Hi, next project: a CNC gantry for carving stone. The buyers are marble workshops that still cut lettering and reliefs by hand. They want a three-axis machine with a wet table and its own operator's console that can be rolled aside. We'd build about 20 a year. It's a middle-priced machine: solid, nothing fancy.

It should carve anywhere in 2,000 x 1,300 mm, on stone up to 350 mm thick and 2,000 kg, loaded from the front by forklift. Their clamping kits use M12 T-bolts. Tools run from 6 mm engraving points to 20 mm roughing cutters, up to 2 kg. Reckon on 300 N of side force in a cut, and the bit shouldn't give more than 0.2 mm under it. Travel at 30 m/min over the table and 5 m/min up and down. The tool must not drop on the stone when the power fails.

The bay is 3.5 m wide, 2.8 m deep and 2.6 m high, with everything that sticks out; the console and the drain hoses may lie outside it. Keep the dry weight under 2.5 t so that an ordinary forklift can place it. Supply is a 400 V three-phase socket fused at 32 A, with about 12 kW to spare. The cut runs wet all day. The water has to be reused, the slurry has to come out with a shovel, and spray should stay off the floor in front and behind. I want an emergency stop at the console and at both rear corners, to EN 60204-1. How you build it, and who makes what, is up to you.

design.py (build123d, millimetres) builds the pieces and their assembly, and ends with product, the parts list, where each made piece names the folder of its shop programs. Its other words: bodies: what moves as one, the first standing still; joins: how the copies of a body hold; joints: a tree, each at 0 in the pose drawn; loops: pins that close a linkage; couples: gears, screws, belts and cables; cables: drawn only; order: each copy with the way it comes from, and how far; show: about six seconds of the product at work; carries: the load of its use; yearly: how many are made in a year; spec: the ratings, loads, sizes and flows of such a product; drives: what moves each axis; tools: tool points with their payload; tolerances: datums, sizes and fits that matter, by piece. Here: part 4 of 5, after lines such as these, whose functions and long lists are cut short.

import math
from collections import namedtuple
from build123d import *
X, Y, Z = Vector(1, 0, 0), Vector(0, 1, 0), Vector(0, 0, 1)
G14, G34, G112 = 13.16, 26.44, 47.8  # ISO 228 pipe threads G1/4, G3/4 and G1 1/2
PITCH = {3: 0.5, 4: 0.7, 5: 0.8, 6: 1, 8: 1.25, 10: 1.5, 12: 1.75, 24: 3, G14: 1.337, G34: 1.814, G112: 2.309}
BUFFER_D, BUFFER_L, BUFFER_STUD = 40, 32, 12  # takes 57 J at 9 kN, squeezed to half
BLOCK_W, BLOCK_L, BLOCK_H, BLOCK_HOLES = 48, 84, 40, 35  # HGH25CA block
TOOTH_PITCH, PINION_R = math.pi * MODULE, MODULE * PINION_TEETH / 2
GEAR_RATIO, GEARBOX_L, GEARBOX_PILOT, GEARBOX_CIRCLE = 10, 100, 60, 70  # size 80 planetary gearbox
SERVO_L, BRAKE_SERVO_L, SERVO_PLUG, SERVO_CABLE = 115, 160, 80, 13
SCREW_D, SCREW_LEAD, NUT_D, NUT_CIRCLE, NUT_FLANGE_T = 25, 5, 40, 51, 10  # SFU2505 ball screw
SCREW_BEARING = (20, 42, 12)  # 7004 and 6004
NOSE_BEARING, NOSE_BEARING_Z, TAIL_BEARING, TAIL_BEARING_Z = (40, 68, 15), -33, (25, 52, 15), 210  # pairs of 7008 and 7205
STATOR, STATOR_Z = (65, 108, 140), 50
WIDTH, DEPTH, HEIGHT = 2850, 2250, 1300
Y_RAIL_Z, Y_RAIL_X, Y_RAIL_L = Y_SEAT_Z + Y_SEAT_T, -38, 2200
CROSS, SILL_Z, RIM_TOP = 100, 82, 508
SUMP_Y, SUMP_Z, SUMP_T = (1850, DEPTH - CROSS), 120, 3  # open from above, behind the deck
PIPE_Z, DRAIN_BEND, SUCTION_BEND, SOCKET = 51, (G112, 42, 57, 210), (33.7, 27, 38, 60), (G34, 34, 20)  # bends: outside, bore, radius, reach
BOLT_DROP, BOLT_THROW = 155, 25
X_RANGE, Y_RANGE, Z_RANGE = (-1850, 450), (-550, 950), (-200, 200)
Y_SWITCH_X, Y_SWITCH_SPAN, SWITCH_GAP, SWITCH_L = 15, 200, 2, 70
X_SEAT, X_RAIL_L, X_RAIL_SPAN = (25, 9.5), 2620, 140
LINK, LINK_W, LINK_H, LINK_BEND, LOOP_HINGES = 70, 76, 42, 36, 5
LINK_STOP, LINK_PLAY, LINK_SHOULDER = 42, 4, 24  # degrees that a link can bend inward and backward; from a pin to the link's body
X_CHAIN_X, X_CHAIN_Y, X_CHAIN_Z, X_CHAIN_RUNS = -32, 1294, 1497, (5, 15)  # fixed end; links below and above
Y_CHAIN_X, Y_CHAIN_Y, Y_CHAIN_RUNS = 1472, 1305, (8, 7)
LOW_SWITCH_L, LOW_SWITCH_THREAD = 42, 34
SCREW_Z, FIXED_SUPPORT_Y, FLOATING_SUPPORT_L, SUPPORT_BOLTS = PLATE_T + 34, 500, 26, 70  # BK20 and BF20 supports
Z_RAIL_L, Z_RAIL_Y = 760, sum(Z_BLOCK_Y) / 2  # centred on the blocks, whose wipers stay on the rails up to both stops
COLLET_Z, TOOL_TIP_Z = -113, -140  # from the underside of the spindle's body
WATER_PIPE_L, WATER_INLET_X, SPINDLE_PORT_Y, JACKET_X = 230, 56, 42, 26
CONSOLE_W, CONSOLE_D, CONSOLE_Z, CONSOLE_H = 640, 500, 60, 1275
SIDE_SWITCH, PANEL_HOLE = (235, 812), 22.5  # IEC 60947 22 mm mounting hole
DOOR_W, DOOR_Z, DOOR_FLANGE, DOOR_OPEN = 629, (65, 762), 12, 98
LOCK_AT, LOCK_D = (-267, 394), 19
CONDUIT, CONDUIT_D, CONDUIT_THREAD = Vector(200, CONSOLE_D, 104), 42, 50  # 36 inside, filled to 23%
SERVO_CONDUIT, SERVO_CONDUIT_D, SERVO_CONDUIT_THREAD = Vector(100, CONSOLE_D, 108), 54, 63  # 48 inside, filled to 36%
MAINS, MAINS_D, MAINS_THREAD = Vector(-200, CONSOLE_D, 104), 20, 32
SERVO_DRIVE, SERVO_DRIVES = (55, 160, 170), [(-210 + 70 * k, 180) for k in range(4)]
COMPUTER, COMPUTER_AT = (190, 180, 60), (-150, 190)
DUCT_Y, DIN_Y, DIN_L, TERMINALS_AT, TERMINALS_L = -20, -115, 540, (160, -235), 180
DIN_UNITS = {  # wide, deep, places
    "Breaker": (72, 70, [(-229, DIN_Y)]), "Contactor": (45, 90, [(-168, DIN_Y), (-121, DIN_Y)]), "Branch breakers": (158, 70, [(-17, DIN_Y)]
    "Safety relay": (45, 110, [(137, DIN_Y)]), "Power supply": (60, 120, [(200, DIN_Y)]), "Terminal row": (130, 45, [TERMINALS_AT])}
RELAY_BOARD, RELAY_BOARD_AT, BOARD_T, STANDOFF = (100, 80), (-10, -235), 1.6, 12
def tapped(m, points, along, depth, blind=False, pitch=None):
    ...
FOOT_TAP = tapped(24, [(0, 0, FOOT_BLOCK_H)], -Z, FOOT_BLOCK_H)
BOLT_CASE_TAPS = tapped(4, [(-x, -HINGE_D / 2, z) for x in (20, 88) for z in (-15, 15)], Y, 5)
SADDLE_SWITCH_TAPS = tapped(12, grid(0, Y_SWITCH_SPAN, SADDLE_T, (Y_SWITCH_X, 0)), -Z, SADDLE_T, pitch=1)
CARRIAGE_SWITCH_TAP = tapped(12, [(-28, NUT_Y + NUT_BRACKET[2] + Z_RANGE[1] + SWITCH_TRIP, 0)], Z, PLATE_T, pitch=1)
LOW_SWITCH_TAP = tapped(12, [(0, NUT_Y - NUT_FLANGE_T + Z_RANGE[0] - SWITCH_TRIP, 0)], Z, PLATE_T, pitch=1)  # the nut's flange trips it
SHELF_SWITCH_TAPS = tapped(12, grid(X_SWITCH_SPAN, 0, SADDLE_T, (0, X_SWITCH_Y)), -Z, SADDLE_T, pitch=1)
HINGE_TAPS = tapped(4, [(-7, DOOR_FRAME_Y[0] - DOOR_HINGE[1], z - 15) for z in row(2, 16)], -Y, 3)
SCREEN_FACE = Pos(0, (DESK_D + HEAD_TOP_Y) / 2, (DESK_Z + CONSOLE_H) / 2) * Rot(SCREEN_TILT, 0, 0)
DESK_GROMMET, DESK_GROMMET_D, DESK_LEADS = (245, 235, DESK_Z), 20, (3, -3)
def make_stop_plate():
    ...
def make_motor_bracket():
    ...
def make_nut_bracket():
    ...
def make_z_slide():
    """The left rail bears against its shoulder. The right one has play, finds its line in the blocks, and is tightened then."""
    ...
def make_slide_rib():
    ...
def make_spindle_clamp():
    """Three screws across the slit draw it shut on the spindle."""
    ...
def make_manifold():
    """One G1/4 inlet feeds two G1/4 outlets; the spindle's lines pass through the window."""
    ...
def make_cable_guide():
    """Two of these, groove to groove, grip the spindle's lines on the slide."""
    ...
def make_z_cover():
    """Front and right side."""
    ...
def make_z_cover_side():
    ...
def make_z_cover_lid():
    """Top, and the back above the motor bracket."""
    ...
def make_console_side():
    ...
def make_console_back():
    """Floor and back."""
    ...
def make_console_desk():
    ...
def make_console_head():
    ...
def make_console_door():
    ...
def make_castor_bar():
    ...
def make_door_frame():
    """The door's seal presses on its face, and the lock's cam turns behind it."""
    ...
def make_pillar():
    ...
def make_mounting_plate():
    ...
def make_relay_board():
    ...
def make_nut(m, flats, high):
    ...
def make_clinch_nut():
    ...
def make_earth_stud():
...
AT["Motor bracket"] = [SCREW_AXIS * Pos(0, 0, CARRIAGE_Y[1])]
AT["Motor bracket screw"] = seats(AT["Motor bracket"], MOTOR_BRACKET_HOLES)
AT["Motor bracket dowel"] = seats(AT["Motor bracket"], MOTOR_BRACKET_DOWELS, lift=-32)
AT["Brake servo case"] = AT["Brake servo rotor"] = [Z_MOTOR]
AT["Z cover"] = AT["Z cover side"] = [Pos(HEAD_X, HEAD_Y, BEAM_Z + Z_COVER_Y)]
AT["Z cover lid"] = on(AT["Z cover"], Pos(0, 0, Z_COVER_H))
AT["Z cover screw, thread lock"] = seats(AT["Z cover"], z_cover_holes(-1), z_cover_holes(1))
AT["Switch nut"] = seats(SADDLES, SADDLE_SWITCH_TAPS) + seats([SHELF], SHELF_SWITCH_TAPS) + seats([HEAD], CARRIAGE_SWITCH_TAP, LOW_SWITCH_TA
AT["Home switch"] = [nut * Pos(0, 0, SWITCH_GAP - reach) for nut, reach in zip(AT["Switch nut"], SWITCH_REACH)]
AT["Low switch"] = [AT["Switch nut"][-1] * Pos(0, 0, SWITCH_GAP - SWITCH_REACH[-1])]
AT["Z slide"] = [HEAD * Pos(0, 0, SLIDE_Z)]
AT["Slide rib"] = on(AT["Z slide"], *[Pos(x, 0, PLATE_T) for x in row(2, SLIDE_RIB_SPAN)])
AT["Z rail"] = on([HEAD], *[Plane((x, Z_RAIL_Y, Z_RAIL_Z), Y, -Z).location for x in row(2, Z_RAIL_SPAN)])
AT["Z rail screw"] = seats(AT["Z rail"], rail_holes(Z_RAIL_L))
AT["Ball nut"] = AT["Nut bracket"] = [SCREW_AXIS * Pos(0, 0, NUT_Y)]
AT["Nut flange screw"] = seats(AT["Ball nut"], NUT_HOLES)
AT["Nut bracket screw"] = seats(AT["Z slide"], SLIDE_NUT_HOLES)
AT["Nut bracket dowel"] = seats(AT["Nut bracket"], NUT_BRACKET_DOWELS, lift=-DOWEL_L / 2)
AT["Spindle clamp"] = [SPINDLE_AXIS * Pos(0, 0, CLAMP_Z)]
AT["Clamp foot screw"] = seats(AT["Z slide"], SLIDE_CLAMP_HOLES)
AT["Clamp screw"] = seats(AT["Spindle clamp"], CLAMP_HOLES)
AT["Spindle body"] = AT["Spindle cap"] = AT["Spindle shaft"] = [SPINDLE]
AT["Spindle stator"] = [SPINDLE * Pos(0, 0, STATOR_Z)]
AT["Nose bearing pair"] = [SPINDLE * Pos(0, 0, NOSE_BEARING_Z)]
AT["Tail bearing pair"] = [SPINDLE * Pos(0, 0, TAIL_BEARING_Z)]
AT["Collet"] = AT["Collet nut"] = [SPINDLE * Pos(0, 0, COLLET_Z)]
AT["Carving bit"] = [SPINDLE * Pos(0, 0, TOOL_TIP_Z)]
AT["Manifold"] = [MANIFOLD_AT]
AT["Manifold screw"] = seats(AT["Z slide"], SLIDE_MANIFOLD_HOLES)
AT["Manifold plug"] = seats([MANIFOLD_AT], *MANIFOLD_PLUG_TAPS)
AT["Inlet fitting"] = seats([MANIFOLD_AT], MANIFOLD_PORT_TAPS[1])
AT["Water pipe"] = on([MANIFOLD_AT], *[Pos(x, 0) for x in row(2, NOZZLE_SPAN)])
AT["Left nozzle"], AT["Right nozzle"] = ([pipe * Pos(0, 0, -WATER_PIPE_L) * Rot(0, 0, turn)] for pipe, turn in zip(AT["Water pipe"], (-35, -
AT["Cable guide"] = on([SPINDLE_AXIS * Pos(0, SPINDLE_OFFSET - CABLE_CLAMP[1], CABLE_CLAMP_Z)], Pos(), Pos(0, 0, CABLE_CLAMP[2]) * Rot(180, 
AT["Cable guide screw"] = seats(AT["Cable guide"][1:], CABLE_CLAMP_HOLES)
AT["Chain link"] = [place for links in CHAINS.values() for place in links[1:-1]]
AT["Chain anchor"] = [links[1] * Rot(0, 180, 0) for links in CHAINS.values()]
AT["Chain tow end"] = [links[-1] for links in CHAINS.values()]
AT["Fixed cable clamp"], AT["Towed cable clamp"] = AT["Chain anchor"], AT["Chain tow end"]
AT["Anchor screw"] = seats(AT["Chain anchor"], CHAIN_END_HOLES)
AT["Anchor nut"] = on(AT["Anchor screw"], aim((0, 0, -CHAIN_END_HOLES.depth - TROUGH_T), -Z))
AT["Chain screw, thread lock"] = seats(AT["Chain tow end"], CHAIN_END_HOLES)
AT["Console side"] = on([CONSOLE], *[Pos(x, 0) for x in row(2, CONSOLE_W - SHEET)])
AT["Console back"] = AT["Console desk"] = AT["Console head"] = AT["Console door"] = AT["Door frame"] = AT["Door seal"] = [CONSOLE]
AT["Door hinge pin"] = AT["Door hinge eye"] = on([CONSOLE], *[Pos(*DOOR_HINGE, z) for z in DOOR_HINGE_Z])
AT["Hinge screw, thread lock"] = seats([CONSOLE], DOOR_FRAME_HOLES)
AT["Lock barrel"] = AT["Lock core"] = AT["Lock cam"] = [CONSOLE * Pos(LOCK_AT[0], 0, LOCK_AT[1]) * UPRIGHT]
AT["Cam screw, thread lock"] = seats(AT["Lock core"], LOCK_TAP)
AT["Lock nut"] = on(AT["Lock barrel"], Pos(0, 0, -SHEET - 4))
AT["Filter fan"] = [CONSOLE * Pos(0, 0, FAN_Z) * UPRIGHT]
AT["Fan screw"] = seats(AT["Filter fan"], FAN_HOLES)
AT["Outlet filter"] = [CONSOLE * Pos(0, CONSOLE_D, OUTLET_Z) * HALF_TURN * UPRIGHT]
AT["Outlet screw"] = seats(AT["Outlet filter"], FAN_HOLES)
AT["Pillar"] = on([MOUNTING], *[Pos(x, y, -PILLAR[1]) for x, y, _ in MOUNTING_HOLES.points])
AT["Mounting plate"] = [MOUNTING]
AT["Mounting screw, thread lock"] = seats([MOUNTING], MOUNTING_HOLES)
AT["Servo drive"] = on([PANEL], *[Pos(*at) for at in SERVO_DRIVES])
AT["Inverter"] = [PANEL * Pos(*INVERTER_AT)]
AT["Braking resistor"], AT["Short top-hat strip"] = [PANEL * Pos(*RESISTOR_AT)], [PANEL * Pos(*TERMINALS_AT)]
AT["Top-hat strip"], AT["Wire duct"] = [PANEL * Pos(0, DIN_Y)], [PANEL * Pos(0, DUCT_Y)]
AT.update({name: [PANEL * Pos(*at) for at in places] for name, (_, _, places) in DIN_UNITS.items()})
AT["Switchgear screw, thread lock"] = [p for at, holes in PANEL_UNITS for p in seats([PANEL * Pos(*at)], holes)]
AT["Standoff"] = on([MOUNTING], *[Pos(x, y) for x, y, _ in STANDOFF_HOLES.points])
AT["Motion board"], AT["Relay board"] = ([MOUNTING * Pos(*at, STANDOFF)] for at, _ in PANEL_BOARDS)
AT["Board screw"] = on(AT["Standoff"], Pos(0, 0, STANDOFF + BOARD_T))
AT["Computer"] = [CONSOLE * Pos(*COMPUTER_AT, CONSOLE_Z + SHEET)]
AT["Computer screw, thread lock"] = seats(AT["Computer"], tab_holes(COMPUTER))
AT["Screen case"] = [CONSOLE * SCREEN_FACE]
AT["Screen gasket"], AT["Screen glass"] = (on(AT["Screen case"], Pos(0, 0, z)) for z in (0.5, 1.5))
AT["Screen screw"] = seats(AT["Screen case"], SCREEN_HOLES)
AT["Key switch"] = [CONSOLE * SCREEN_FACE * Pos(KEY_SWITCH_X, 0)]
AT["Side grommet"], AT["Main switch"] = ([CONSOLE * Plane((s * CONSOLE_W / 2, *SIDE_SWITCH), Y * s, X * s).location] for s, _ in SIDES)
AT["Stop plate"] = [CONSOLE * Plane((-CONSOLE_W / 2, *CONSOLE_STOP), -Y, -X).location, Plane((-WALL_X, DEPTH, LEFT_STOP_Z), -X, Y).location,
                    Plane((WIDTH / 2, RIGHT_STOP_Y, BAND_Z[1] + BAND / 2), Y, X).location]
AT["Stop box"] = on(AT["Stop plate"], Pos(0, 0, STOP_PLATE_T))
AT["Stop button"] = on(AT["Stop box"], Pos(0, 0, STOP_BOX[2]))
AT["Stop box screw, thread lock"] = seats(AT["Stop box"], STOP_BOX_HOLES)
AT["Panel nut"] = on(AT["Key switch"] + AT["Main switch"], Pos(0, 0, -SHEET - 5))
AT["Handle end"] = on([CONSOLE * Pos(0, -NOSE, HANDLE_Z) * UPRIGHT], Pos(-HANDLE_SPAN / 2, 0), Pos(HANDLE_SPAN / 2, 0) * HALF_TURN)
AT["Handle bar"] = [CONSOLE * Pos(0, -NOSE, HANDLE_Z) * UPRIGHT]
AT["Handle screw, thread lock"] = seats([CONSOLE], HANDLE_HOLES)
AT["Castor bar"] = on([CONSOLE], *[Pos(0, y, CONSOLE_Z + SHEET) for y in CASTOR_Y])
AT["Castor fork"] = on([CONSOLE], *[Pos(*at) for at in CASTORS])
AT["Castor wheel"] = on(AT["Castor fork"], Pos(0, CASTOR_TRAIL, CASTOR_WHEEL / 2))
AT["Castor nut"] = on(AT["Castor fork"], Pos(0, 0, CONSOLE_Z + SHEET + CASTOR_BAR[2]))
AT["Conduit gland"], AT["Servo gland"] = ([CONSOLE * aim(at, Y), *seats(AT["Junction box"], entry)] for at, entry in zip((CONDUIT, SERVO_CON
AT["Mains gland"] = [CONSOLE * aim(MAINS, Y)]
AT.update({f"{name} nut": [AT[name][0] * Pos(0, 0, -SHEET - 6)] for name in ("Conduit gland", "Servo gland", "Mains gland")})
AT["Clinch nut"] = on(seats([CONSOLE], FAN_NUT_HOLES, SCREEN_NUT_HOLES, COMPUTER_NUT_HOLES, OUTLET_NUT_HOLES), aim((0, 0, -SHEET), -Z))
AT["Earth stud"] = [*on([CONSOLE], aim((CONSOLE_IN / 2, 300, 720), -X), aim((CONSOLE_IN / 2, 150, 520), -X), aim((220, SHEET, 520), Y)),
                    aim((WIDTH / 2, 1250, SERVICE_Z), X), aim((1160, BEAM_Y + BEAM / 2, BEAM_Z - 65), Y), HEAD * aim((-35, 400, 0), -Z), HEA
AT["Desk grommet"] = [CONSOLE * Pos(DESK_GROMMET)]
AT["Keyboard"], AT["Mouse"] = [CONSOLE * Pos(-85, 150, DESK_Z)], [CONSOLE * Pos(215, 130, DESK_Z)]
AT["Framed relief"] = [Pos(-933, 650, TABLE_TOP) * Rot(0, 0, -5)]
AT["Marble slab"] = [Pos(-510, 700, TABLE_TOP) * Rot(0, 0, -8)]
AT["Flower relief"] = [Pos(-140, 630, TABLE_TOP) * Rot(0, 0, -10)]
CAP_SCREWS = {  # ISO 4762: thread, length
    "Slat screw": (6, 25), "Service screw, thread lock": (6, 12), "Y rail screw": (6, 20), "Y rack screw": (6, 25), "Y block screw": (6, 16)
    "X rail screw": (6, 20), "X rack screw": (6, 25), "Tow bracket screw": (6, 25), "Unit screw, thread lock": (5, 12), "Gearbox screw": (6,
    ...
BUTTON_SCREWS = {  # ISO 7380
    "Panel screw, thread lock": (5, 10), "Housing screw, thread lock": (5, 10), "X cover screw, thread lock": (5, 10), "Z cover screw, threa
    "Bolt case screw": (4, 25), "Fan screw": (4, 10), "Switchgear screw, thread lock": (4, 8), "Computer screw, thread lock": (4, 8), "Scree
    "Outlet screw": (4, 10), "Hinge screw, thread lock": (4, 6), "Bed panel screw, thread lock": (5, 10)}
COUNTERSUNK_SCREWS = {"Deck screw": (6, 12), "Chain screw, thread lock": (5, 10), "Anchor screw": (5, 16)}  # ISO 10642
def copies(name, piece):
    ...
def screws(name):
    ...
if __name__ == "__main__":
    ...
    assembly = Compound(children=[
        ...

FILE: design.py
        *copies("Floating bearing", make_bearing(*SCREW_BEARING)),  # Floating bearing
        *copies("Fixed bearing pair", make_bearing(*SCREW_BEARING, 2)),  # Fixed bearing pair
        *screws("Support screw"),  # Support screw
        *copies("Support dowel", make_dowel()),  # Support dowel
        *copies("Ball screw", make_ball_screw()),  # Ball screw
        *copies("Screw lock nut", make_nut(20, 30, 11)),  # Screw lock nut
        *copies("Z buffer", make_ring(SCREW_D + 1, 38, 12)),  # Z buffer
        *copies("Coupling", make_coupling()),  # Coupling
        *screws("Coupling screw, thread lock"),  # Coupling screw, thread lock
        *copies("Motor bracket", make_motor_bracket()),  # Motor bracket
        *screws("Motor bracket screw"),  # Motor bracket screw
        *copies("Motor bracket dowel", make_dowel()),  # Motor bracket dowel
        *copies("Brake servo case", make_servo_case(BRAKE_SERVO_L)),  # Brake servo case
        *copies("Brake servo rotor", make_servo_rotor()),  # Brake servo rotor
        *copies("Z cover", make_z_cover()),  # Z cover
        *copies("Z cover side", make_z_cover_side()),  # Z cover side
        *copies("Z cover lid", make_z_cover_lid()),  # Z cover lid
        *screws("Z cover screw, thread lock"),  # Z cover screw, thread lock
        *copies("Switch nut", make_nut(12, 18, 6)),  # Switch nut
        *copies("Home switch", make_proximity_switch()),  # Home switch
        *copies("Low switch", make_low_switch()),  # Low switch
        *copies("Z slide", make_z_slide()),  # Z slide
        *copies("Slide rib", make_slide_rib()),  # Slide rib
        *copies("Z rail", make_rail(Z_RAIL_L)),  # Z rail
        *screws("Z rail screw"),  # Z rail screw
        *copies("Ball nut", make_ball_nut()),  # Ball nut
        *copies("Nut bracket", make_nut_bracket()),  # Nut bracket
        *screws("Nut flange screw"),  # Nut flange screw
        *screws("Nut bracket screw"),  # Nut bracket screw
        *copies("Nut bracket dowel", make_dowel()),  # Nut bracket dowel
        *copies("Spindle clamp", make_spindle_clamp()),  # Spindle clamp
        *screws("Clamp foot screw"),  # Clamp foot screw
        *screws("Clamp screw"),  # Clamp screw
        *copies("Spindle body", make_spindle_body()),  # Spindle body
        *copies("Spindle cap", make_spindle_cap()),  # Spindle cap
        *copies("Spindle shaft", make_spindle_shaft()),  # Spindle shaft
        *copies("Spindle stator", make_ring(*STATOR)),  # Spindle stator
        *copies("Nose bearing pair", make_bearing(*NOSE_BEARING, 2)),  # Nose bearing pair
        *copies("Tail bearing pair", make_bearing(*TAIL_BEARING, 2)),  # Tail bearing pair
        *copies("Collet", make_collet()),  # Collet
        *copies("Collet nut", make_collet_nut()),  # Collet nut
        *copies("Carving bit", make_carving_bit()),  # Carving bit
        *copies("Manifold", make_manifold()),  # Manifold
        *screws("Manifold screw"),  # Manifold screw
        *copies("Manifold plug", make_plug()),  # Manifold plug
        *copies("Inlet fitting", make_hose_fitting(G14, 17, 10)),  # Inlet fitting
        *copies("Water pipe", make_water_pipe()),  # Water pipe

        *copies("Left nozzle", make_nozzle(LEFT_NOZZLE)),  # Left nozzle
        *copies("Right nozzle", make_nozzle(RIGHT_NOZZLE)),  # Right nozzle
        *copies("Cable guide", make_cable_guide()),  # Cable guide
        *screws("Cable guide screw"),  # Cable guide screw
        *copies("Chain link", make_chain_link()),  # Chain link
        *copies("Chain anchor", make_chain_end(False)),  # Chain anchor
        *copies("Chain tow end", make_chain_end(True)),  # Chain tow end
        *copies("Fixed cable clamp", make_cable_clamp(1)),  # Fixed cable clamp
        *copies("Towed cable clamp", make_cable_clamp(-1)),  # Towed cable clamp
        *screws("Anchor screw"),  # Anchor screw
        *copies("Anchor nut", make_nut(5, 8, 6.2)),  # Anchor nut
        *screws("Chain screw, thread lock"),  # Chain screw, thread lock
        *copies("Console side", make_console_side()),  # Console side
        *copies("Console back", make_console_back()),  # Console back
        *copies("Console desk", make_console_desk()),  # Console desk
        *copies("Console head", make_console_head()),  # Console head
        *copies("Console door", make_console_door()),  # Console door
        *copies("Door frame", make_door_frame()),  # Door frame
        *copies("Door seal", make_door_seal()),  # Door seal
        *copies("Door hinge pin", make_door_hinge(True)),  # Door hinge pin
        *copies("Door hinge eye", make_door_hinge(False)),  # Door hinge eye
        *screws("Hinge screw, thread lock"),  # Hinge screw, thread lock
        *copies("Lock barrel", make_lock_barrel()),  # Lock barrel
        *copies("Lock cam", make_lock_cam()),  # Lock cam
        *copies("Lock core", make_lock_core()),  # Lock core
        *screws("Cam screw, thread lock"),  # Cam screw, thread lock
        *copies("Lock nut", make_nut(LOCK_D, 24, 4)),  # Lock nut
        *copies("Filter fan", make_filter(50)),  # Filter fan
        *screws("Fan screw"),  # Fan screw
        *copies("Outlet filter", make_filter(14)),  # Outlet filter
        *screws("Outlet screw"),  # Outlet screw
        *copies("Pillar", make_pillar()),  # Pillar
        *copies("Mounting plate", make_mounting_plate()),  # Mounting plate
        *screws("Mounting screw, thread lock"),  # Mounting screw, thread lock
        *copies("Servo drive", make_control_unit(SERVO_DRIVE)),  # Servo drive
        *copies("Inverter", make_inverter()),  # Inverter
        *copies("Braking resistor", make_braking_resistor()),  # Braking resistor
        *copies("Top-hat strip", make_din_rail(DIN_L)),  # Top-hat strip
        *copies("Short top-hat strip", make_din_rail(TERMINALS_L)),  # Short top-hat strip
        *copies("Wire duct", make_wire_duct()),  # Wire duct
        *copies("Breaker", make_din_unit("Breaker")),  # Breaker
        *copies("Contactor", make_din_unit("Contactor")),  # Contactor
        *copies("Branch breakers", make_din_unit("Branch breakers")),  # Branch breakers
        *copies("Pump starter", make_din_unit("Pump starter")),  # Pump starter
        *copies("Safety relay", make_din_unit("Safety relay")),  # Safety relay
        *copies("Power supply", make_din_unit("Power supply")),  # Power supply
        *copies("Terminal row", make_din_unit("Terminal row")),  # Terminal row
        *screws("Switchgear screw, thread lock"),  # Switchgear screw, thread lock
        *copies("Standoff", make_ring(3, 4.2, STANDOFF)),  # Standoff
        *copies("Motion board", make_motion_board()),  # Motion board
        *copies("Relay board", make_relay_board()),  # Relay board
        *screws("Board screw"),  # Board screw
        *copies("Computer", make_control_unit(COMPUTER)),  # Computer
        *screws("Computer screw, thread lock"),  # Computer screw, thread lock
        *copies("Screen case", make_screen_case()),  # Screen case
        *copies("Screen gasket", make_screen_gasket()),  # Screen gasket
        *copies("Screen glass", make_screen_glass()),  # Screen glass
        *screws("Screen screw"),  # Screen screw
        *copies("Key switch", make_key_switch()),  # Key switch
        *copies("Stop plate", make_stop_plate()),  # Stop plate
        *copies("Stop box", make_stop_box()),  # Stop box
        *copies("Stop button", make_stop_button()),  # Stop button
        *screws("Stop box screw, thread lock"),  # Stop box screw, thread lock
        *copies("Side grommet", make_grommet(PANEL_HOLE, 6, [0])),  # Side grommet
        *copies("Main switch", make_main_switch()),  # Main switch
        *copies("Panel nut", make_nut(22, 28, 5)),  # Panel nut
        *copies("Handle end", make_handle_end()),  # Handle end
        *copies("Handle bar", make_handle_bar()),  # Handle bar
        *screws("Handle screw, thread lock"),  # Handle screw, thread lock
        *copies("Castor bar", make_castor_bar()),  # Castor bar
        *copies("Castor fork", make_castor_fork()),  # Castor fork
        *copies("Castor wheel", make_castor_wheel()),  # Castor wheel
        *copies("Castor nut", make_nut(10, 16, 11.4)),  # Castor nut
        *copies("Conduit gland", make_gland(CONDUIT_THREAD, CONDUIT_D)),  # Conduit gland
        *copies("Conduit gland nut", make_nut(CONDUIT_THREAD, 60, 6)),  # Conduit gland nut
        *copies("Servo gland", make_gland(SERVO_CONDUIT_THREAD, SERVO_CONDUIT_D)),  # Servo gland
        *copies("Servo gland nut", make_nut(SERVO_CONDUIT_THREAD, 75, 6)),  # Servo gland nut
        *copies("Mains gland", make_gland(MAINS_THREAD, MAINS_D)),  # Mains gland
        *copies("Mains gland nut", make_nut(MAINS_THREAD, 41, 6)),  # Mains gland nut
        *copies("Clinch nut", make_clinch_nut()),  # Clinch nut
        *copies("Earth stud", make_earth_stud()),  # Earth stud
        *copies("Desk grommet", make_grommet(DESK_GROMMET_D, 3, DESK_LEADS)),  # Desk grommet
        *copies("Keyboard", make_keyboard()),  # Keyboard
        *copies("Mouse", make_mouse()),  # Mouse
        *copies("Framed relief", make_framed_relief()),  # Framed relief
        *copies("Marble slab", make_marble_slab()),  # Marble slab
        *copies("Flower relief", make_flower_relief()),  # Flower relief
    ])


# ---------------------------------------------------------------- pieces

CREAM, RED, GREY, ZINC, BLACK = "#d2bb85 paint", "#a31f36 paint", "#c6c2b6 paint", "zinc steel", "black plastic"
STEEL, THIN_STEEL, BEARING_STEEL, ALUMINIUM = "mild steel S235", "steel DC01", "bearing steel 100Cr6", "aluminium 6061-T6"


def made(material, finish, *names):
    return {name: {"folder": name.lower().replace(" ", "_"), "material": material, "finish": finish} for name in names}


def thread(male, d, pitch, start, end):
    return {"male": male, "d": d, "pitch": pitch, "from": [0, 0, start], "to": [0, 0, end]}


def taps(*tables):
    return [{"male": False, "d": h.d, "pitch": h.pitch, "from": list(p), "to": list(Vector(p) + h.along * h.depth)} for h in tables for p in h.points]


def bought(name, material, finish, grams, *threads):
    return {"bought": name, "material": material, "finish": finish, "grams": grams, **({"threads": list(threads)} if threads else {})}


GUIDE = "profile rail guide size 25, HGR25 with sealed HGH25CA blocks"
GEARBOX = "planetary gearbox size 80, 10:1, 45 N m, keyed shaft 20"
MOTOR = "AC servo motor 750 W 230 V 2.4 N m 3000 rpm, IP65, with 17-bit encoder"
BRAKE_MOTOR = MOTOR + " and 24 V spring brake 3.2 N m"
BALL_SCREW = "ball screw SFU2505, 25 x 5, with machined ends"
FIXED_SUPPORT, FLOATING_SUPPORT = "BK20 support with angular contact bearing pair", "BF20 support with ball bearing"
SPINDLE_UNIT = "water-cooled spindle motor 125 mm, 7.5 kW 380 V 3 N m 24000 rpm, ER32, with thermal switch"
CHAIN_END = "end bracket for energy chain 35 x 60, with cable clamp"
STOP_STATION = "emergency stop station IP65, two contacts, with cable gland"
FLAP_HINGE, DOOR_HINGE_UNIT, BARREL_BOLT = "weld-on hinge 16 x 100", "concealed cabinet hinge 60, one leaf to weld on, one to screw on", "barrel bolt 100 with friction spring"
CAM_LOCK, CASTOR, HANDLE, MONITOR = "cam lock 19 with detent", "swivel castor 48 with brake, stem M10, 60 kg", "tubular handle 170", "panel-mount monitor 15 inch 24 V 25 W"

PIECES = {
    **made(STEEL, CREAM, "Wall plinth", "Plinth post", "Wall pad", "Foot block", "Wall post", "Middle beam", "Top beam", "Y seat", "Wall skin", "Wall cap", "Y stop",
           "Switch dog", "Flap stop", "Board guide", "Bolt keeper", "Service bar", "Y trough arm", "Y trough", "Bed side", "Cross tube", "Bed post", "Water tray", "Sump", "Bearer", "Deck",
           "Saddle", "Beam foot", "Bridge beam", "Beam cap", "X seat", "Rack seat", "Stop post", "Housing lug", "X trough arm", "X trough", "Y tow bracket",
           "Corner pad", "Drip strip", "Rim tube", "Rim stop", "Weir", "X stop", "Carriage plate", "Carriage rib", "Riser", "X shelf", "Z slide", "Slide rib"),
    **made(STEEL, RED, "Wall panel", "Bed panel", "Flap tube", "Flap edge tube"),
    **made(THIN_STEEL, RED, "Splash board", "End housing", "Housing lid", "X cover side", "X cover hood", "Z cover", "Z cover side", "Z cover lid"),
    **made(STEEL, "#8f8b80 paint", "Tow flange", "Tow arm", "Tow post", "Tow foot"),
    **made(STEEL, ZINC, "Drive plate", "Nut bracket", "Y striker", "Buffer block"),
    **made(ALUMINIUM, "anodised aluminium", "Motor bracket", "Spindle clamp", "Manifold", "Cable guide"),
    **made(ALUMINIUM, "black paint", "Pinion guard"),
    **made(THIN_STEEL, GREY, "Console side", "Console back", "Console desk", "Console head", "Console door"),
    **made(STEEL, GREY, "Door frame", "Stop plate", "Pillar", "Castor bar"),
    **made("galvanised steel DX51D", ZINC, "Mounting plate"),
    **made("acacia", "#e2d6bc paint", "Slat bar"),
    **made("FR4", "green plastic", "Relay board"),
    **{name: {"bought": f"ISO4762 M{m}x{length}"} for name, (m, length) in CAP_SCREWS.items()},
    **{name: {"bought": f"ISO7380 M{m}x{length}"} for name, (m, length) in BUTTON_SCREWS.items()},
    **{name: {"bought": f"ISO10642 M{m}x{length}"} for name, (m, length) in COUNTERSUNK_SCREWS.items()},
    **{name: bought("grooved pin ISO 8740, 8 x 24", "steel", "steel", 9) for name in ("Wall dowel", "Beam dowel", "Motor bracket dowel", "Support dowel", "Nut bracket dowel")},
    "Wall bolt": {"bought": "ISO4017 M12x30"},
    "Wall washer": {"bought": "ISO7089 M12"},
    "Beam washer": {"bought": "ISO7089 M10"},
    "Drive washer": {"bought": "ISO7089 M8"},
    "Tow bracket washer": {"bought": "ISO7089 M6"},
    "Slat washer": bought("large washer ISO 7093 M6, A2", "stainless steel 304", "stainless steel", 3),
    "Anchor nut": {"bought": "ISO7040 M5"},
    "Clinch nut": {"bought": "CLINCH M4"},
    "Earth stud": bought("earthing weld stud M6 with cable lug, toothed washer and nut", STEEL, "copper", 9),
    "Foot nut": {"bought": "ISO4032 M24"},
    "Castor nut": {"bought": "ISO7040 M10"},
    "Switch nut": {"bought": "ISO4035 M12x1"},
    "Pinion set screw, thread lock": {"bought": "ISO4026 M6x6"},
    "Standoff": {"bought": f"STANDOFF M3x{STANDOFF}"},
    "Levelling foot": bought("levelling foot M24 x 120, base 65", "steel", ZINC, 950, thread(True, 24, 3, 40, 160)),
    "Sump socket": bought("weld socket G3/4", STEEL, CREAM, 55, thread(False, G34, PITCH[G34], 0, 20)),
    "Suction fitting": bought("compression hose fitting G3/4 x 22", "brass", "brass", 70, thread(True, G34, PITCH[G34], 0, -8)),
    "Strainer": bought("suction strainer G3/4", "stainless steel 304", "stainless steel", 110, thread(True, G34, PITCH[G34], 0, -12)),
    "Float switch": bought("float switch G3/4, 24 V 1 A, IP68", "polypropylene", "white plastic", 50, thread(True, G34, PITCH[G34], 0, -12)),
    "Suction bend": bought("weld bend 33.7, radius 38", STEEL, CREAM, 270),
    "Drain bend": bought("weld bend with long nipple G1 1/2, radius 57", STEEL, CREAM, 820, *[{**t, "male": True} for t in taps(tapped(G112, [(DRAIN_BEND[3], 0, PIPE_Z - SUMP_Z)], -X, 22))]),
    "Drain valve": bought("full-bore ball valve G1 1/2 with hose tail and clip", "brass", "brass", 1100, thread(False, G112, PITCH[G112], -VALVE_THREAD, 0)),
    "Flap hinge pin": bought(FLAP_HINGE, STEEL, CREAM, 140),
    "Flap hinge eye": bought(FLAP_HINGE, STEEL, RED, 90),
    "Flap spacer": bought("spacer sleeve 4.3 x 7 x 18", "stainless steel 304", "stainless steel", 3),
    "Bolt case": bought(BARREL_BOLT, "stainless steel 304", "stainless steel", 220, *taps(BOLT_CASE_TAPS)),
    "Bolt pin": bought(BARREL_BOLT, "stainless steel 304", "stainless steel", 45),
    "Junction box": bought("junction box IP65 with keyed plug-in terminals, earth stud and entries M50 and M63", "steel", GREY, 3500, *taps(*BOX_ENTRIES)),
    "Spindle cooler": bought("spindle cooler 230 V 100 W with tank, pump and flow switch", "steel", GREY, 8000),
    "Water pump": bought("self-priming water pump 230 V 370 W with relief bypass and 24 V solenoid valve", "cast iron", "#2c4f86 paint", 6000),
    **{f"{axis} rail": bought(GUIDE, "steel", "steel", round(3.2 * length)) for axis, length in zip("XYZ", (X_RAIL_L, Y_RAIL_L, Z_RAIL_L))},
    **{f"{axis} block": bought(GUIDE, "steel", "steel", 510, *taps(BLOCK_TAPS)) for axis in "XYZ"},
    "Y rack": bought("hardened rack module 2, 24 x 24 x 2212", "steel C45", "blackened steel", 8900),
    "X rack": bought("hardened rack module 2, 24 x 24 x 2400", "steel C45", "steel", 9700),
    "Pinion": bought("hardened pinion module 2, 20 teeth, bore 20 with keyway", "steel C45", "blackened steel", 200, *taps(PINION_TAP)),
    **{f"{axis} buffer": bought("rubber buffer 40 x 32, 70 Shore A, 57 J, stud M8", "rubber", "black rubber", 70, thread(True, 8, PITCH[8], 0, -BUFFER_STUD)) for axis in "XY"},
    "Z buffer": bought("self-adhesive buffer ring 26 x 38 x 12", "rubber", "black rubber", 9),
    "Sensor hub": bought("M12 sensor hub, four ways, 24 V, IP67", "PA6", "yellow plastic", 110),
    "Oiler": bought("hand-pull central oiler 0.5 l with metering manifold", "aluminium", "grey paint", 900),
    "Gearbox case": bought(GEARBOX, "steel", "aluminium", 1500, *taps(*GEARBOX_TAPS)),
    "Gearbox output": bought(GEARBOX, "steel", "steel", 600),
    "Gearbox input": bought(GEARBOX, "steel", "steel", 250, *taps(hub_holes(*INPUT_HUB)[1])),
    "Servo case": bought(MOTOR, "aluminium", "black paint", 2200),
    "Servo rotor": bought(MOTOR, "steel", "steel", 800),
    "Brake servo case": bought(BRAKE_MOTOR, "aluminium", "black paint", 3000),
    "Brake servo rotor": bought(BRAKE_MOTOR, "steel", "steel", 800),
    "Ball screw": bought(BALL_SCREW, "steel", "steel", 2000, thread(True, 20, 1, FIXED_SUPPORT_Y + 33, FIXED_SUPPORT_Y + 50)),
    "Ball nut": bought(BALL_SCREW, "steel", "steel", 380),
    "Fixed support": bought(FIXED_SUPPORT, "steel", "blackened steel", 1060),
    "Fixed bearing pair": bought(FIXED_SUPPORT, BEARING_STEEL, "steel", 70),
    "Floating support": bought(FLOATING_SUPPORT, "steel", "blackened steel", 730),
    "Floating bearing": bought(FLOATING_SUPPORT, BEARING_STEEL, "steel", 70),
    "Screw lock nut": bought("bearing lock nut M20 x 1", "steel", "blackened steel", 40, thread(False, 20, 1, 0, 11)),
    "Coupling": bought("clamping disc coupling 44, bores 17 and 19, 12 N m", "aluminium", "aluminium", 200, *taps(*[hub_holes(*hub)[1] for hub in COUPLING_HUBS])),
    "Edge grommet": bought("self-adhesive grommet strip for 2 mm sheet", "rubber EPDM", "black rubber", 4),
    "Window grommet": bought("slit six-way strain-relief grommet 38 x 76", "rubber EPDM", "black rubber", 60),
    "Home switch": bought("inductive home and limit switch M12, flush, range 4, 24 V, IP67", "brass", "nickel", 40, thread(True, 12, 1, 0, SWITCH_L - 6)),
    "Low switch": bought("inductive limit switch M12, short, side outlet, flush, range 4, 24 V, IP67", "brass", "nickel", 25, thread(True, 12, 1, 0, LOW_SWITCH_THREAD)),
    "Spindle body": bought(SPINDLE_UNIT, "stainless steel 304", "stainless steel", 12000),
    "Spindle stator": bought(SPINDLE_UNIT, "steel", "copper", 6400),
    "Nose bearing pair": bought(SPINDLE_UNIT, BEARING_STEEL, "steel", 190),
    "Tail bearing pair": bought(SPINDLE_UNIT, BEARING_STEEL, "steel", 130),
    "Spindle cap": bought(SPINDLE_UNIT, "aluminium", "black paint", 2000),
    "Spindle shaft": bought(SPINDLE_UNIT, "steel", "steel", 5000, thread(True, 40, 1.5, COLLET_Z + 8, COLLET_Z + 30)),
    "Collet": bought("ER32 spring collet, 6 mm", "spring steel", "steel", 160),
    "Collet nut": bought("ER32 collet nut M40 x 1.5", "steel", "blackened steel", 140, thread(False, 40, 1.5, 3, 23)),
    "Carving bit": bought("carbide-tipped stone engraving bit 6 mm, 60 degrees", "steel", "steel", 14),
    "Manifold plug": bought("socket plug G1/4", "stainless steel 304", "stainless steel", 7, thread(True, G14, PITCH[G14], 0, -8)),
    "Inlet fitting": bought("push-in hose fitting G1/4 x 10", "stainless steel 304", "stainless steel", 25, thread(True, G14, PITCH[G14], 0, -8)),
    "Water pipe": bought("pipe nipple G1/4 x 200 with mini ball valve", "stainless steel 304", "stainless steel", 220, thread(True, G14, PITCH[G14], 0, 8), thread(False, G14, PITCH[G14], -WATER_PIPE_L, 10 - WATER_PIPE_L)),
    **{name: bought("jointed coolant hose G1/4 x 330 with nozzle", "acetal (POM)", "#c43a22 plastic", 40, thread(True, G14, PITCH[G14], 0, 8)) for name in ("Left nozzle", "Right nozzle")},
    "Chain link": bought("energy chain link 35 x 60, pitch 70", "PA6", BLACK, 55),
    **{name: bought(CHAIN_END, "PA6", BLACK, 55) for name in ("Chain anchor", "Chain tow end")},
    **{name: bought(CHAIN_END, "PA6", BLACK, 20) for name in ("Fixed cable clamp", "Towed cable clamp")},
    "Door hinge pin": bought(DOOR_HINGE_UNIT, STEEL, GREY, 28, *taps(HINGE_TAPS)),
    "Door hinge eye": bought(DOOR_HINGE_UNIT, STEEL, GREY, 13),
    "Lock barrel": bought(CAM_LOCK, "zinc", "chrome", 35, thread(True, LOCK_D, 1, 0, -17.9)),
    "Lock core": bought(CAM_LOCK, "zinc", "chrome", 18, *taps(LOCK_TAP)),
    "Lock cam": bought("lock tongue 45, square 8", "steel", ZINC, 21),
    "Lock nut": bought("flat nut M19 x 1", "steel", ZINC, 7, thread(False, LOCK_D, 1, 0, 4)),
    "Filter fan": bought("filter fan 24 V 6 W", "ABS", BLACK, 400),
    "Outlet filter": bought("louvred outlet filter 144 with mat, IP54", "ABS", BLACK, 150),
    "Door seal": bought("self-adhesive hollow door seal 10 x 15", "rubber EPDM", "black rubber", 190),
    "Servo drive": bought("servo drive 230 V 750 W, 15 A peak, with safe torque off", "aluminium", "dark grey paint", 1500),
    "Inverter": bought("spindle inverter 400 V 7.5 kW 17 A, with safe torque off, brake chopper and fan-cooled heat sink", "aluminium", "dark grey paint", 4000),
    "Braking resistor": bought("braking resistor 75 ohm 400 W in aluminium case, with thermal switch", "aluminium", "aluminium", 850),
    "Top-hat strip": bought("DIN EN 60715 top-hat section 35 x 7.5 x 540", "steel", ZINC, 170),
    "Short top-hat strip": bought("DIN EN 60715 top-hat section 35 x 7.5 x 180", "steel", ZINC, 57),
    "Wire duct": bought("slotted wire duct 40 x 40 x 540", "PVC", "grey plastic", 130),
    "Breaker": bought("residual current breaker type B, 400 V 40 A, DIN clip", "PA6", "white plastic", 500),
    "Contactor": bought("contactor 400 V 32 A, coil 24 V, with mirror contact, DIN clip", "PA6", "grey plastic", 450),
    "Branch breakers": bought("miniature circuit breakers: three-pole C32, four C10, two C6, DIN clip", "PA6", "white plastic", 1050),
    "Pump starter": bought("compact motor starter 230 V with short-circuit and overload trip 1.6 to 2.5 A, coil 24 V, DIN clip", "PA6", "grey plastic", 600),
    "Safety relay": bought("two-channel safety relay 24 V with instant and delayed contacts, DIN clip", "PA6", "yellow plastic", 380),
    "Power supply": bought("power supply 230 V to 24 V 10 A, DIN clip", "aluminium", "blue paint", 1000),
    "Terminal row": bought("terminal block, 24 ways with earth and fuse terminals, DIN clip", "PA6", "grey plastic", 300),
    "Motion board": bought("four-axis Ethernet motion controller board 24 V", "FR4", "green plastic", 180),
    "Computer": bought("fanless industrial PC 24 V 40 W", "aluminium", "black paint", 2000),
    "Screen case": bought(MONITOR, "steel", "black paint", 3200),
    "Screen gasket": bought(MONITOR, "foam", "black rubber", 2),
    "Screen glass": bought(MONITOR, "glass", "#6d7069 plastic", 450),
    "Key switch": bought("key switch 22 mm, 24 V, for start and reset", "PA6", BLACK, 70, thread(True, 22, 1, 0, -45)),
    "Stop box": bought(STOP_STATION, "PA6", "#77705f plastic", 130),
    "Stop button": bought(STOP_STATION, "PA6", "red plastic", 80),
    "Main switch": bought("main switch 400 V 32 A, 22 mm fixing", "PA6", BLACK, 200, thread(True, 22, 1, 0, -60)),
    "Panel nut": bought("panel nut M22 x 1", "PA6", BLACK, 3, thread(False, 22, 1, 0, 5)),
    "Handle end": bought(HANDLE, "PA6", BLACK, 40, *taps(HANDLE_TAP)),
    "Handle bar": bought(HANDLE, "stainless steel 304", "chrome", 70),
    "Castor fork": bought(CASTOR, "steel", ZINC, 140, thread(True, 10, 1.5, CONSOLE_Z, CONSOLE_Z + 22)),
    "Castor wheel": bought(CASTOR, "PA6", "dark grey plastic", 45),
    "Conduit gland": bought("conduit gland M50 for size 36 conduit", "PA6", BLACK, 50, thread(True, CONDUIT_THREAD, 1.5, 0, -12)),
    "Conduit gland nut": bought("gland nut M50 x 1.5", "PA6", BLACK, 8, thread(False, CONDUIT_THREAD, 1.5, 0, 6)),
    "Servo gland": bought("conduit gland M63 for size 48 conduit", "PA6", BLACK, 80, thread(True, SERVO_CONDUIT_THREAD, 1.5, 0, -12)),
    "Servo gland nut": bought("gland nut M63 x 1.5", "PA6", BLACK, 12, thread(False, SERVO_CONDUIT_THREAD, 1.5, 0, 6)),
    "Mains gland": bought("cable gland M32 with strain relief, 15 to 21", "PA6", BLACK, 30, thread(True, MAINS_THREAD, 1.5, 0, -12)),
    "Mains gland nut": bought("gland nut M32 x 1.5", "PA6", BLACK, 5, thread(False, MAINS_THREAD, 1.5, 0, 6)),
    "Desk grommet": bought("slit sealing grommet 20 for two leads of 3", "rubber EPDM", "black rubber", 3),
    "Side grommet": bought("sealing grommet 22.5 for a lead of 6", "rubber EPDM", "black rubber", 4),
    "Keyboard": bought("USB keyboard", "ABS", BLACK, 500),
    "Mouse": bought("USB mouse", "ABS", BLACK, 90),
    "Framed relief": {**bought("marble relief, the work", "marble", "#cfc8b8 plastic", 19000), "prop": True},
    "Marble slab": {**bought("marble slab, the work", "marble", "#c9b08e plastic", 10500), "prop": True},
    "Flower relief": {**bought("marble panel, the work", "marble", "#b9b0a2 plastic", 8500), "prop": True},
}
for name in ("Slat screw", "Deck screw", "Bolt case screw"):
    PIECES[name].update(material="stainless steel 304", finish="stainless steel")
PIECES["Panel screw, thread lock"]["finish"] = PIECES["Bed panel screw, thread lock"]["finish"] = PIECES["Z cover screw, thread lock"]["finish"] = RED
for name, *holes in (("Saddle", SADDLE_SWITCH_TAPS), ("X shelf", SHELF_SWITCH_TAPS), ("Carriage plate", CARRIAGE_SWITCH_TAP, LOW_SWITCH_TAP), ("Foot block", FOOT_TAP)):
    PIECES[name]["threads"] = taps(*holes)

# ---------------------------------------------------------------- bodies and joins

def each(*pieces):
    return [f"{name}-{k + 1}" for name in pieces for k in range(len(AT[name]))]


def share(k, n, *pieces):
    """The k-th of n equal shares of these pieces' copies."""
    return [copy for name in pieces for copy in each(name)[k * len(AT[name]) // n:(k + 1) * len(AT[name]) // n]]


def joined(how, many, few):
    """Each of the many copies to the one of the few whose share it is."""
    many, few = (each(side) if isinstance(side, str) else side for side in (many, few))
    return [[copy, few[k * len(few) // len(many)], how] for k, copy in enumerate(many)]


def crossed(how, some, others):
    return [[a, b, how] for a in some for b in others]


DRIVE_NAMES = ["left Y", "right Y", "X"]
CHAIN_BODIES = {axis: [fixed, *[f"{axis} chain link {k}" for k in range(1, len(CHAINS[axis]) - 1)], towed] for axis, fixed, towed in (("X", "bridge", "carriage"), ("Y", "frame", "bridge"))}
LINK_BODIES = [body for bodies in CHAIN_BODIES.values() for body in bodies[1:-1]]
BOLTS = ["front left bolt", "front right bolt", "rear right bolt", "rear left bolt"]
ANCHOR_PIECES, TOW_END_PIECES = ("Chain anchor", "Fixed cable clamp", "Anchor screw", "Anchor nut"), ("Chain tow end", "Towed cable clamp", "Chain screw, thread lock")
SPINDLE_CASE = ("Spindle body", "Spindle cap", "Spindle stator", "Nose bearing pair", "Tail bearing pair")
FLAP_PIECES = ("Flap tube", "Flap edge tube", "Flap hinge eye", "Flap spacer", "Bolt case", "Bolt case screw")

BODIES = {
    "frame": each("Deck"),
    "bridge": each("Y block", "Saddle", "Y block screw", "Beam foot", "End housing", "Beam screw", "Beam dowel", "Bridge beam", "Beam cap", "X seat", "Rack seat", "Stop post",
                   "Housing lug", "X trough arm", "X trough", "X rail", "X rail screw", "X rack", "X rack screw", "X stop", "Housing lid", "Housing screw, thread lock", "Y tow bracket",
                   "Tow bracket washer", "Tow bracket screw", "Beam washer", "Oiler", "Y striker", "Striker screw")
    + [copy for k in (0, 1) for copy in share(k, 3, "Drive plate", "Gearbox case", "Gearbox screw", "Pinion guard", "Guard screw", "Servo case", "Drive washer", "Drive screw", "Unit screw, thread lock")]
    + share(0, 2, "Servo screw", "Sensor hub", *ANCHOR_PIECES) + share(2, 3, "Switch dog") + each("Home switch")[:4] + each("Switch nut")[:4]
    + share(1, 2, *TOW_END_PIECES) + ["Earth stud-5"],
    "carriage": each("X block", "Carriage plate", "X block screw", "Riser", "Z block", "Z block screw", "X shelf", "Shelf screw", "X cover side", "X cover hood", "X cover screw, thread lock",
                     "Edge grommet", "Window grommet", "Tow flange", "Tow arm", "Tow post", "Tow foot", "Tow screw", "Floating support", "Floating bearing", "Fixed support", "Fixed bearing pair", "Support screw", "Z buffer",
                     "Motor bracket", "Motor bracket screw", "Motor bracket dowel", "Brake servo case", "Z cover", "Z cover side", "Z cover lid", "Z cover screw, thread lock",
                     "Carriage rib", "Buffer block", "Buffer block screw", "X buffer", "Support dowel", "Low switch")
    + share(2, 3, "Drive plate", "Gearbox case", "Gearbox screw", "Pinion guard", "Guard screw", "Servo case", "Drive washer", "Drive screw", "Unit screw, thread lock")
    + share(1, 2, "Servo screw", "Sensor hub") + each("Home switch")[4:] + each("Switch nut")[4:] + share(0, 2, *TOW_END_PIECES) + ["Earth stud-6"],
    "slide": each("Z slide", "Slide rib", "Nut bracket dowel", "Z rail", "Z rail screw", "Ball nut", "Nut bracket", "Nut flange screw", "Nut bracket screw", "Spindle clamp", "Clamp foot screw", "Clamp screw",
                  *SPINDLE_CASE, "Manifold", "Manifold screw", "Manifold plug", "Inlet fitting", "Water pipe", "Left nozzle", "Right nozzle", "Cable guide", "Cable guide screw") + ["Earth stud-7"],
    "spindle": each("Spindle shaft", "Collet", "Collet nut", "Carving bit"),
    "Z screw": each("Ball screw", "Screw lock nut", "Coupling", "Coupling screw, thread lock", "Brake servo rotor"),
    **{f"{name} pinion": share(k, 3, "Gearbox output", "Pinion", "Pinion set screw, thread lock") for k, name in enumerate(DRIVE_NAMES)},
    **{f"{name} rotor": share(k, 3, "Gearbox input", "Hub screw, thread lock", "Servo rotor") for k, name in enumerate(DRIVE_NAMES)},
    **{body: [copy] for body, copy in zip(LINK_BODIES, each("Chain link"))},
    "front flap": share(0, 2, *FLAP_PIECES),
    "rear flap": share(1, 2, *FLAP_PIECES),
    **{body: [copy] for body, copy in zip(BOLTS, each("Bolt pin"))},
    "door": each("Console door", "Door seal", "Door hinge eye", "Lock barrel", "Lock nut", "Filter fan", "Fan screw") + each("Clinch nut")[:4] + ["Earth stud-3"],
    "door lock": each("Lock core", "Lock cam", "Cam screw, thread lock"),
}

# MAG fillet welds on the frames, stitched on skins and troughs, continuous along the drip strips, continuous and leak-tested round tray and sump; tight TIG corner seams on the covers and the console.
WELDS = [
    ("Plinth post", "Wall plinth"), ("Wall pad", "Plinth post"), ("Drip strip", "Wall skin"),
    ("Corner pad", [post for k in (0, 1) for post in share(k, 2, "Plinth post")[::3]]), ("Corner pad", share(0, 2, "Wall cap")[::-1] + share(1, 2, "Wall cap")),
    ("Foot block", "Wall plinth"), ("Wall post", "Middle beam"), ("Y seat", "Top beam"),
    (share(0, 4, "Wall post") + share(2, 4, "Wall post"), "Wall plinth"), (share(1, 4, "Wall post") + share(3, 4, "Wall post"), "Top beam"),
    *[(sheet, beam) for sheet in ("Wall skin", "Wall cap") for beam in ("Wall plinth", "Middle beam", "Top beam")],
    ("Y stop", "Y seat"), (each("Switch dog")[:4], "Y seat"), ("Flap stop", "Wall skin"), ("Board guide", "Wall skin"), ("Bolt keeper", "Wall cap"),
    ("Service bar", ["Wall plinth-2"]), ("Y trough arm", ["Middle beam-2"]), ("Y trough arm", "Y trough"),
    *[(piece, [side]) for piece in ("Cross tube", "Rim tube", "Bearer", "Water tray", "Sump") for side in each("Bed side")],
    ("Bed post", "Cross tube"), ("Bed post", "Rim tube"), (each("Water tray", "Sump"), "Rim tube"), ("Sump", ["Cross tube-2"]), ("Rim stop", ["Rim tube-1"]),
    (each("Water tray", "Weir", "Drain bend", "Suction bend"), "Sump"), ("Sump socket", each("Sump", "Sump", "Suction bend")),
    ("Flap hinge pin", "Rim tube"), ("Flap hinge eye", each("Flap tube")[::2]), (each("Flap tube")[::2], each("Flap tube")[1::2]), ("Flap edge tube", each("Flap tube")[1::2]),
    *[(piece, "Bridge beam") for piece in ("Beam foot", "Beam cap", "X seat", "Rack seat", "Stop post", "X stop", "Housing lug", "X trough arm", each("Switch dog")[4:])],
    ("X trough arm", "X trough"), ("Housing lid", "End housing"), ("X cover side", "X cover hood"), ("Z cover side", "Z cover"), ("Z cover lid", "Z cover"), ("Z cover lid", "Z cover side"),
    ("Tow arm", "Tow flange"), ("Tow post", "Tow arm"), ("Tow foot", "Tow post"), (each("Carriage rib", "Riser"), "Carriage plate"), ("Riser", "Carriage rib"), ("Slide rib", "Z slide"),
    *[("Console side", piece) for piece in ("Console back", "Console desk", "Console head", "Door frame")],
    *[(each("Console back", "Console desk"), piece) for piece in ("Console head", "Door frame")], ("Stop plate", ["Console side-1", "Wall cap-2", "Middle beam-2"]),
    ("Earth stud", ["Console side-2", "Console side-2", "Console door-1", "Wall plinth-2", *each("Bridge beam", "Carriage plate", "Z slide")]),
    *[("Castor bar", [sheet]) for sheet in each("Console back", "Console side")], ("Pillar", "Console back"), ("Door hinge eye", "Console door")]

# The marble samples only rest on the slats; work that is being cut is held by M12 T-bolts and straps
# Pipe threads, deck screws, the top edges of the bed's sides and the wall bolts above the tray are set in sealant
JOINS = [
    *[join for pair in WELDS for join in joined("weld", *pair)],
    *joined("press", "Wall dowel", "Corner pad"), *joined("press", "Beam dowel", "Saddle"),
    *joined("press", each("Motor bracket dowel", "Support dowel"), "Carriage plate"), *joined("press", "Nut bracket dowel", "Nut bracket"),
    *joined("press", "Standoff", "Mounting plate"), *joined("press", "Clinch nut", each(*["Console door"] * 2, *["Console head"] * 2, *["Console back"] * 3)),
    *joined("clamp", "Gearbox input", "Servo rotor"), *joined("clamp", each("Ball screw", "Brake servo rotor"), "Coupling"),
    *joined("clamp", "Spindle clamp", "Spindle body"), *joined("clamp", "Collet", "Carving bit"),
    *joined("clamp", each(*DIN_UNITS)[:-1], "Top-hat strip"), *joined("clamp", "Terminal row", "Short top-hat strip"), *joined("glue", "Door seal", "Console door"),
    *joined("glue", each("Screen glass", "Screen case"), "Screen gasket"), *joined("glue", "Edge grommet", "X cover hood"), *joined("glue", "Z buffer", each("Floating support", "Fixed support")),
    *joined("rests", each("Keyboard", "Mouse"), "Console desk"),
    *crossed("rests", each("Framed relief"), each("Slat bar")[:4]), *crossed("rests", each("Marble slab"), each("Slat bar")[4:8]), *crossed("rests", each("Flower relief"), each("Slat bar")[8:10]),
    *[join for k, board in enumerate(each("Splash board")) for join in crossed("rests", [board], each("Flap stop")[k::2])]]


# ---------------------------------------------------------------- joints

def joint(name, kind, carrier, body, place, axis, **more):
    return {"name": name, "type": kind, "on": carrier, "moves": body, "at": list(place.position), "axis": list(axis), **more}


def way(place, direction):
    """A direction of the place, in the machine's axes."""
    return (place * Pos(direction)).position - place.position


def link_bend(axis, k, travel):
    """How far hinge k of an energy chain is bent at this travel of its axis."""
    first = {"X": X_CHAIN_RUNS, "Y": Y_CHAIN_RUNS}[axis][0] - travel / (2 * LINK)
    return LINK_BEND * max(0, min(k + 1, first + LOOP_HINGES) - max(k, first))


JOINTS = [
    joint("Y", "slide", "frame", "bridge", AT["Y block"][0], Y, range=Y_RANGE),
    joint("X", "slide", "bridge", "carriage", AT["X block"][0], X, range=X_RANGE),
    joint("Z", "slide", "carriage", "slide", AT["Z block"][0], Z, range=Z_RANGE),
    joint("spindle", "hinge", "slide", "spindle", SPINDLE, -Z),
    joint("Z screw", "hinge", "carriage", "Z screw", SCREW_AXIS, Z),
    *[joint(f"{name} {part}", "hinge", carrier, f"{name} {part}", place, Z) for name, carrier, place in zip(DRIVE_NAMES, ("bridge", "bridge", "carriage"), DRIVES) for part in ("pinion", "rotor")],
    joint("front flap", "hinge", "frame", "front flap", HINGE_LINES[0], -X, range=[0, 180], after={bolt: -BOLT_THROW for bolt in BOLTS[:2]}, holds_by="hand"),
    joint("rear flap", "hinge", "frame", "rear flap", HINGE_LINES[1], X, range=[-180, 0], after={bolt: -BOLT_THROW for bolt in BOLTS[2:]}, holds_by=["Bolt pin-3", "Bolt keeper-4"]),
    *[joint(bolt, "slide", bolt.split()[0] + " flap", bolt, place, way(place, X), range=[-BOLT_THROW, 0], holds_by=share(k, 4, "Bolt pin", "Bolt case")) for k, (bolt, place) in enumerate(zip(BOLTS, AT["Bolt pin"]))],
    joint("door", "hinge", "frame", "door", AT["Door hinge pin"][0], Z, range=[0, DOOR_OPEN], after={"door lock": 90}),
    joint("door lock", "hinge", "door", "door lock", AT["Lock cam"][0], way(CONSOLE, Y), range=[0, 90], holds_by=each("Lock core", "Lock barrel")),
    *[joint(bodies[k], "hinge", bodies[k - 1], bodies[k], CHAINS[axis][k], way(CHAINS[axis][k], Y), range=[-LINK_PLAY * (k > 1) - link_bend(axis, k, 0), LINK_STOP - link_bend(axis, k, 0)], limp=k > 1)
      for axis, bodies in CHAIN_BODIES.items() for k in range(1, len(bodies) - 1)]]

PINION_TURN = math.degrees(1 / PINION_R)  # degrees a millimetre
COUPLES = [
    *[{"follows": f"{name} pinion", "drive": name[-1], "ratio": sign * PINION_TURN, "between": [f"Pinion-{k + 1}", rack]}
      for k, (name, sign, rack) in enumerate(zip(DRIVE_NAMES, (-1, 1, -1), each("Y rack", "X rack")))],
    *[{"follows": f"{name} rotor", "drive": f"{name} pinion", "ratio": GEAR_RATIO, "between": share(k, 3, "Gearbox input", "Gearbox output"), "unit": True} for k, name in enumerate(DRIVE_NAMES)],
    {"follows": "Z screw", "drive": "Z", "ratio": -360 / SCREW_LEAD, "between": each("Ball screw", "Ball nut"), "unit": True}]

MOTOR_TORQUE, MOTOR_PEAK = 2400, 3  # N mm, times rated
RACK_PEAK = 1.8  # times rated: the limit set in the X and Y drives, for their gearboxes' sake
RACK_FORCE = round(0.95 * MOTOR_TORQUE * GEAR_RATIO / PINION_R)
SCREW_FORCE = round(0.9 * MOTOR_TORQUE * 2 * math.pi / SCREW_LEAD, -2)


# ---------------------------------------------------------------- order of assembly

def put(what, direction=Z, travel=60, **more):
    return {"put": each(what) if isinstance(what, str) else what, "from": list(direction), "travel": travel, **more}


def built(name, steps, direction=Z, travel=200):
    return [{"group": name, "steps": steps}, put([f"@{name}"], direction, travel)]


def rail_steps(axis, direction, along):
    """The blocks come on their rail, and are pushed along it for the screws that they cover."""
    covered = [any((screw.position - block.position).length < BLOCK_L / 2 + 12 for block in AT[f"{axis} block"]) for screw in AT[f"{axis} rail screw"]]
    free, under = ([name for name, hidden in zip(each(f"{axis} rail screw"), covered) if hidden == state] for state in (False, True))
    return [put(each(f"{axis} rail", f"{axis} block"), direction), put(free, direction), put(under, direction, aside={name: list(along * -400) for name in each(f"{axis} block")})]


def through_door(what, *moves):
    """Into the console by its door's opening."""
    return {"put": each(what) if isinstance(what, str) else what, "path": [list(way(CONSOLE, Vector(move))) for move in (*moves, (0, -CONSOLE_D - 50, 0))]}


def behind_door(what, x, z):
    """To this place behind the shut door, by the screen's opening."""
    return {"put": what, "path": [list(move) for move in (FRONT * -120, RIGHT * -x + Z * (834 - z), FRONT * -240, Z * 240, FACING * 300)]}


def wall_steps(k):
    own, out = lambda *pieces: share(k, 2, *pieces), X * SIDES[k][0]
    return [
        put(own("Wall plinth")), put(own("Plinth post"), -out, 100), put(own("Wall pad", "Corner pad"), -out), put(own("Foot block"), -Z),
        put(own("Wall post")[:4]), put(own("Middle beam")), put(own("Wall post")[4:]), put(own("Top beam")), put(own("Y seat")),
        put(own("Y stop") + share(k, 3, "Switch dog")), put(own("Wall skin"), -out), put(own("Flap stop", "Drip strip"), -out), put(own("Board guide"), -out),
        *[put([copy], end) for cap, keeper, end in zip(own("Wall cap"), own("Bolt keeper"), (-Y, Y)) for copy in (cap, keeper)],
        *([put(each("Service bar", "Y trough arm") + ["Earth stud-4", "Stop plate-3"], out), put("Y trough", out, 120)] if k else [put(["Stop plate-2"], Y)]),
        put(own("Wall panel"), out), put(own("Panel screw, thread lock"), out), put(own("Foot nut"), -Z), put(own("Levelling foot"), -Z, 100)]


def into_bed(piece):
    """What joins bed and walls comes down from above the tray, or in through the bed's open ends."""
    entries = {}
    for copy, (x, y, _) in zip(each(piece), (place.position for place in AT[piece])):
        entry = (0, -150, 0) if y < CROSS else (0, 150, 0) if y > DEPTH - CROSS else (0, 0, 200)
        entries.setdefault(((math.copysign(60, -x), 0, 0), entry), []).append(copy)
    return [{"put": together, "path": [list(move) for move in path]} for path, together in entries.items()]


def flap_steps(k):
    own, back, edge = lambda *pieces: share(k, 2, *pieces), way(FLAPS[k], Y), way(FLAPS[k], -Z)
    return [*[put([copy], edge) for copy in own("Flap tube", "Flap edge tube")], put(own("Flap hinge eye", "Flap hinge pin"), back),
            put(own("Flap spacer"), back), put(own("Bolt case", "Bolt pin"), back), put(own("Bolt case screw"), -back)]


def drive_steps(k):
    own = lambda *pieces: share(k, 3, *pieces)
    return [*built(f"{DRIVE_NAMES[k]} drive", [
        put(own("Gearbox case", "Gearbox output", "Gearbox input")), put(own("Pinion"), -Z), put(own("Pinion set screw, thread lock"), way(PINIONS[k], -X)),
        put(own("Drive plate"), -Z), put(own("Gearbox screw"), -Z), put(own("Servo case", "Servo rotor")), put(share(k, 4, "Servo screw"), Z, 130),
        put(own("Hub screw, thread lock"), way(DRIVES[k], Y)), put(own("Pinion guard"), -Z), put(own("Guard screw"), -Z)], way(DRIVES[k], X), 120),
        put(own("Drive washer")), put(own("Drive screw"))]


FRONT, RIGHT, FACING = way(CONSOLE, -Y), way(CONSOLE, X), way(CONSOLE * SCREEN_FACE, Z)

# Hinges, earth studs and clinch nuts go on before their weldment is coated, the lock's cam and the hinges' screws with the door open, and the chains' links snap together
# Walls, beam, carriage and slide are straightened and stress-relieved after welding, and their seats, shoulders and feet are machined then
# Dowel holes are drilled and reamed through both pieces once they are aligned: the walls' on the levelled machine, before the bed panels go on
# The right Z rail's screws stay finger-tight until the slide has run through its blocks
ORDER = [
    *built("bed", [
        put("Cross tube"), put("Bed post"), put("Rim tube"), put(["Bed side-1"], -X), put(["Bed side-2"], X), put("Sump", Z, 400), put(each("Weir", "Sump socket")[:3]),
        put(each("Drain bend", "Suction bend"), -Z), put(["Sump socket-3"], X), put("Water tray", Z, 300), put("Bearer", Z, 200), put("Rim stop")]),
    put("Suction fitting", X), put("Drain valve", Y), *built("rear flap", flap_steps(1), Y),
    *built("left wall", wall_steps(0), -X), *built("right wall", wall_steps(1), X),
    *[step for piece in ("Wall washer", "Wall bolt", "Wall dowel") for step in into_bed(piece)],
    *[put(share(k, 2, piece), end) for k, end in enumerate((-Y, Y)) for piece in ("Bed panel", "Bed panel screw, thread lock")], *built("front flap", flap_steps(0), -Y),
    put(each("Strainer", "Float switch")), put("Deck"), put("Deck screw"), put("Slat bar"), put("Slat washer"), put("Slat screw"),
    put(each("Junction box", "Spindle cooler", "Water pump"), X), put("Service screw, thread lock", X), put(share(1, 2, "Conduit gland", "Servo gland"), -Z),
    *rail_steps("Y", Z, Y), put("Y rack"), put("Y rack screw"), put(each("Y buffer")[::2], Y), put(each("Y buffer")[1::2], -Y),
    *[step for k in (0, 1) for step in built(f"saddle {k + 1}", [put(share(k, 2, "Saddle")), put(share(k, 2, "Y striker"), -Z), put(share(k, 2, "Striker screw"))])],
    put("Y block screw"), put(each("Home switch")[:4]), put(each("Switch nut")[:4]), put("Y tow bracket", X, 120), put("Tow bracket washer"), put("Tow bracket screw"),
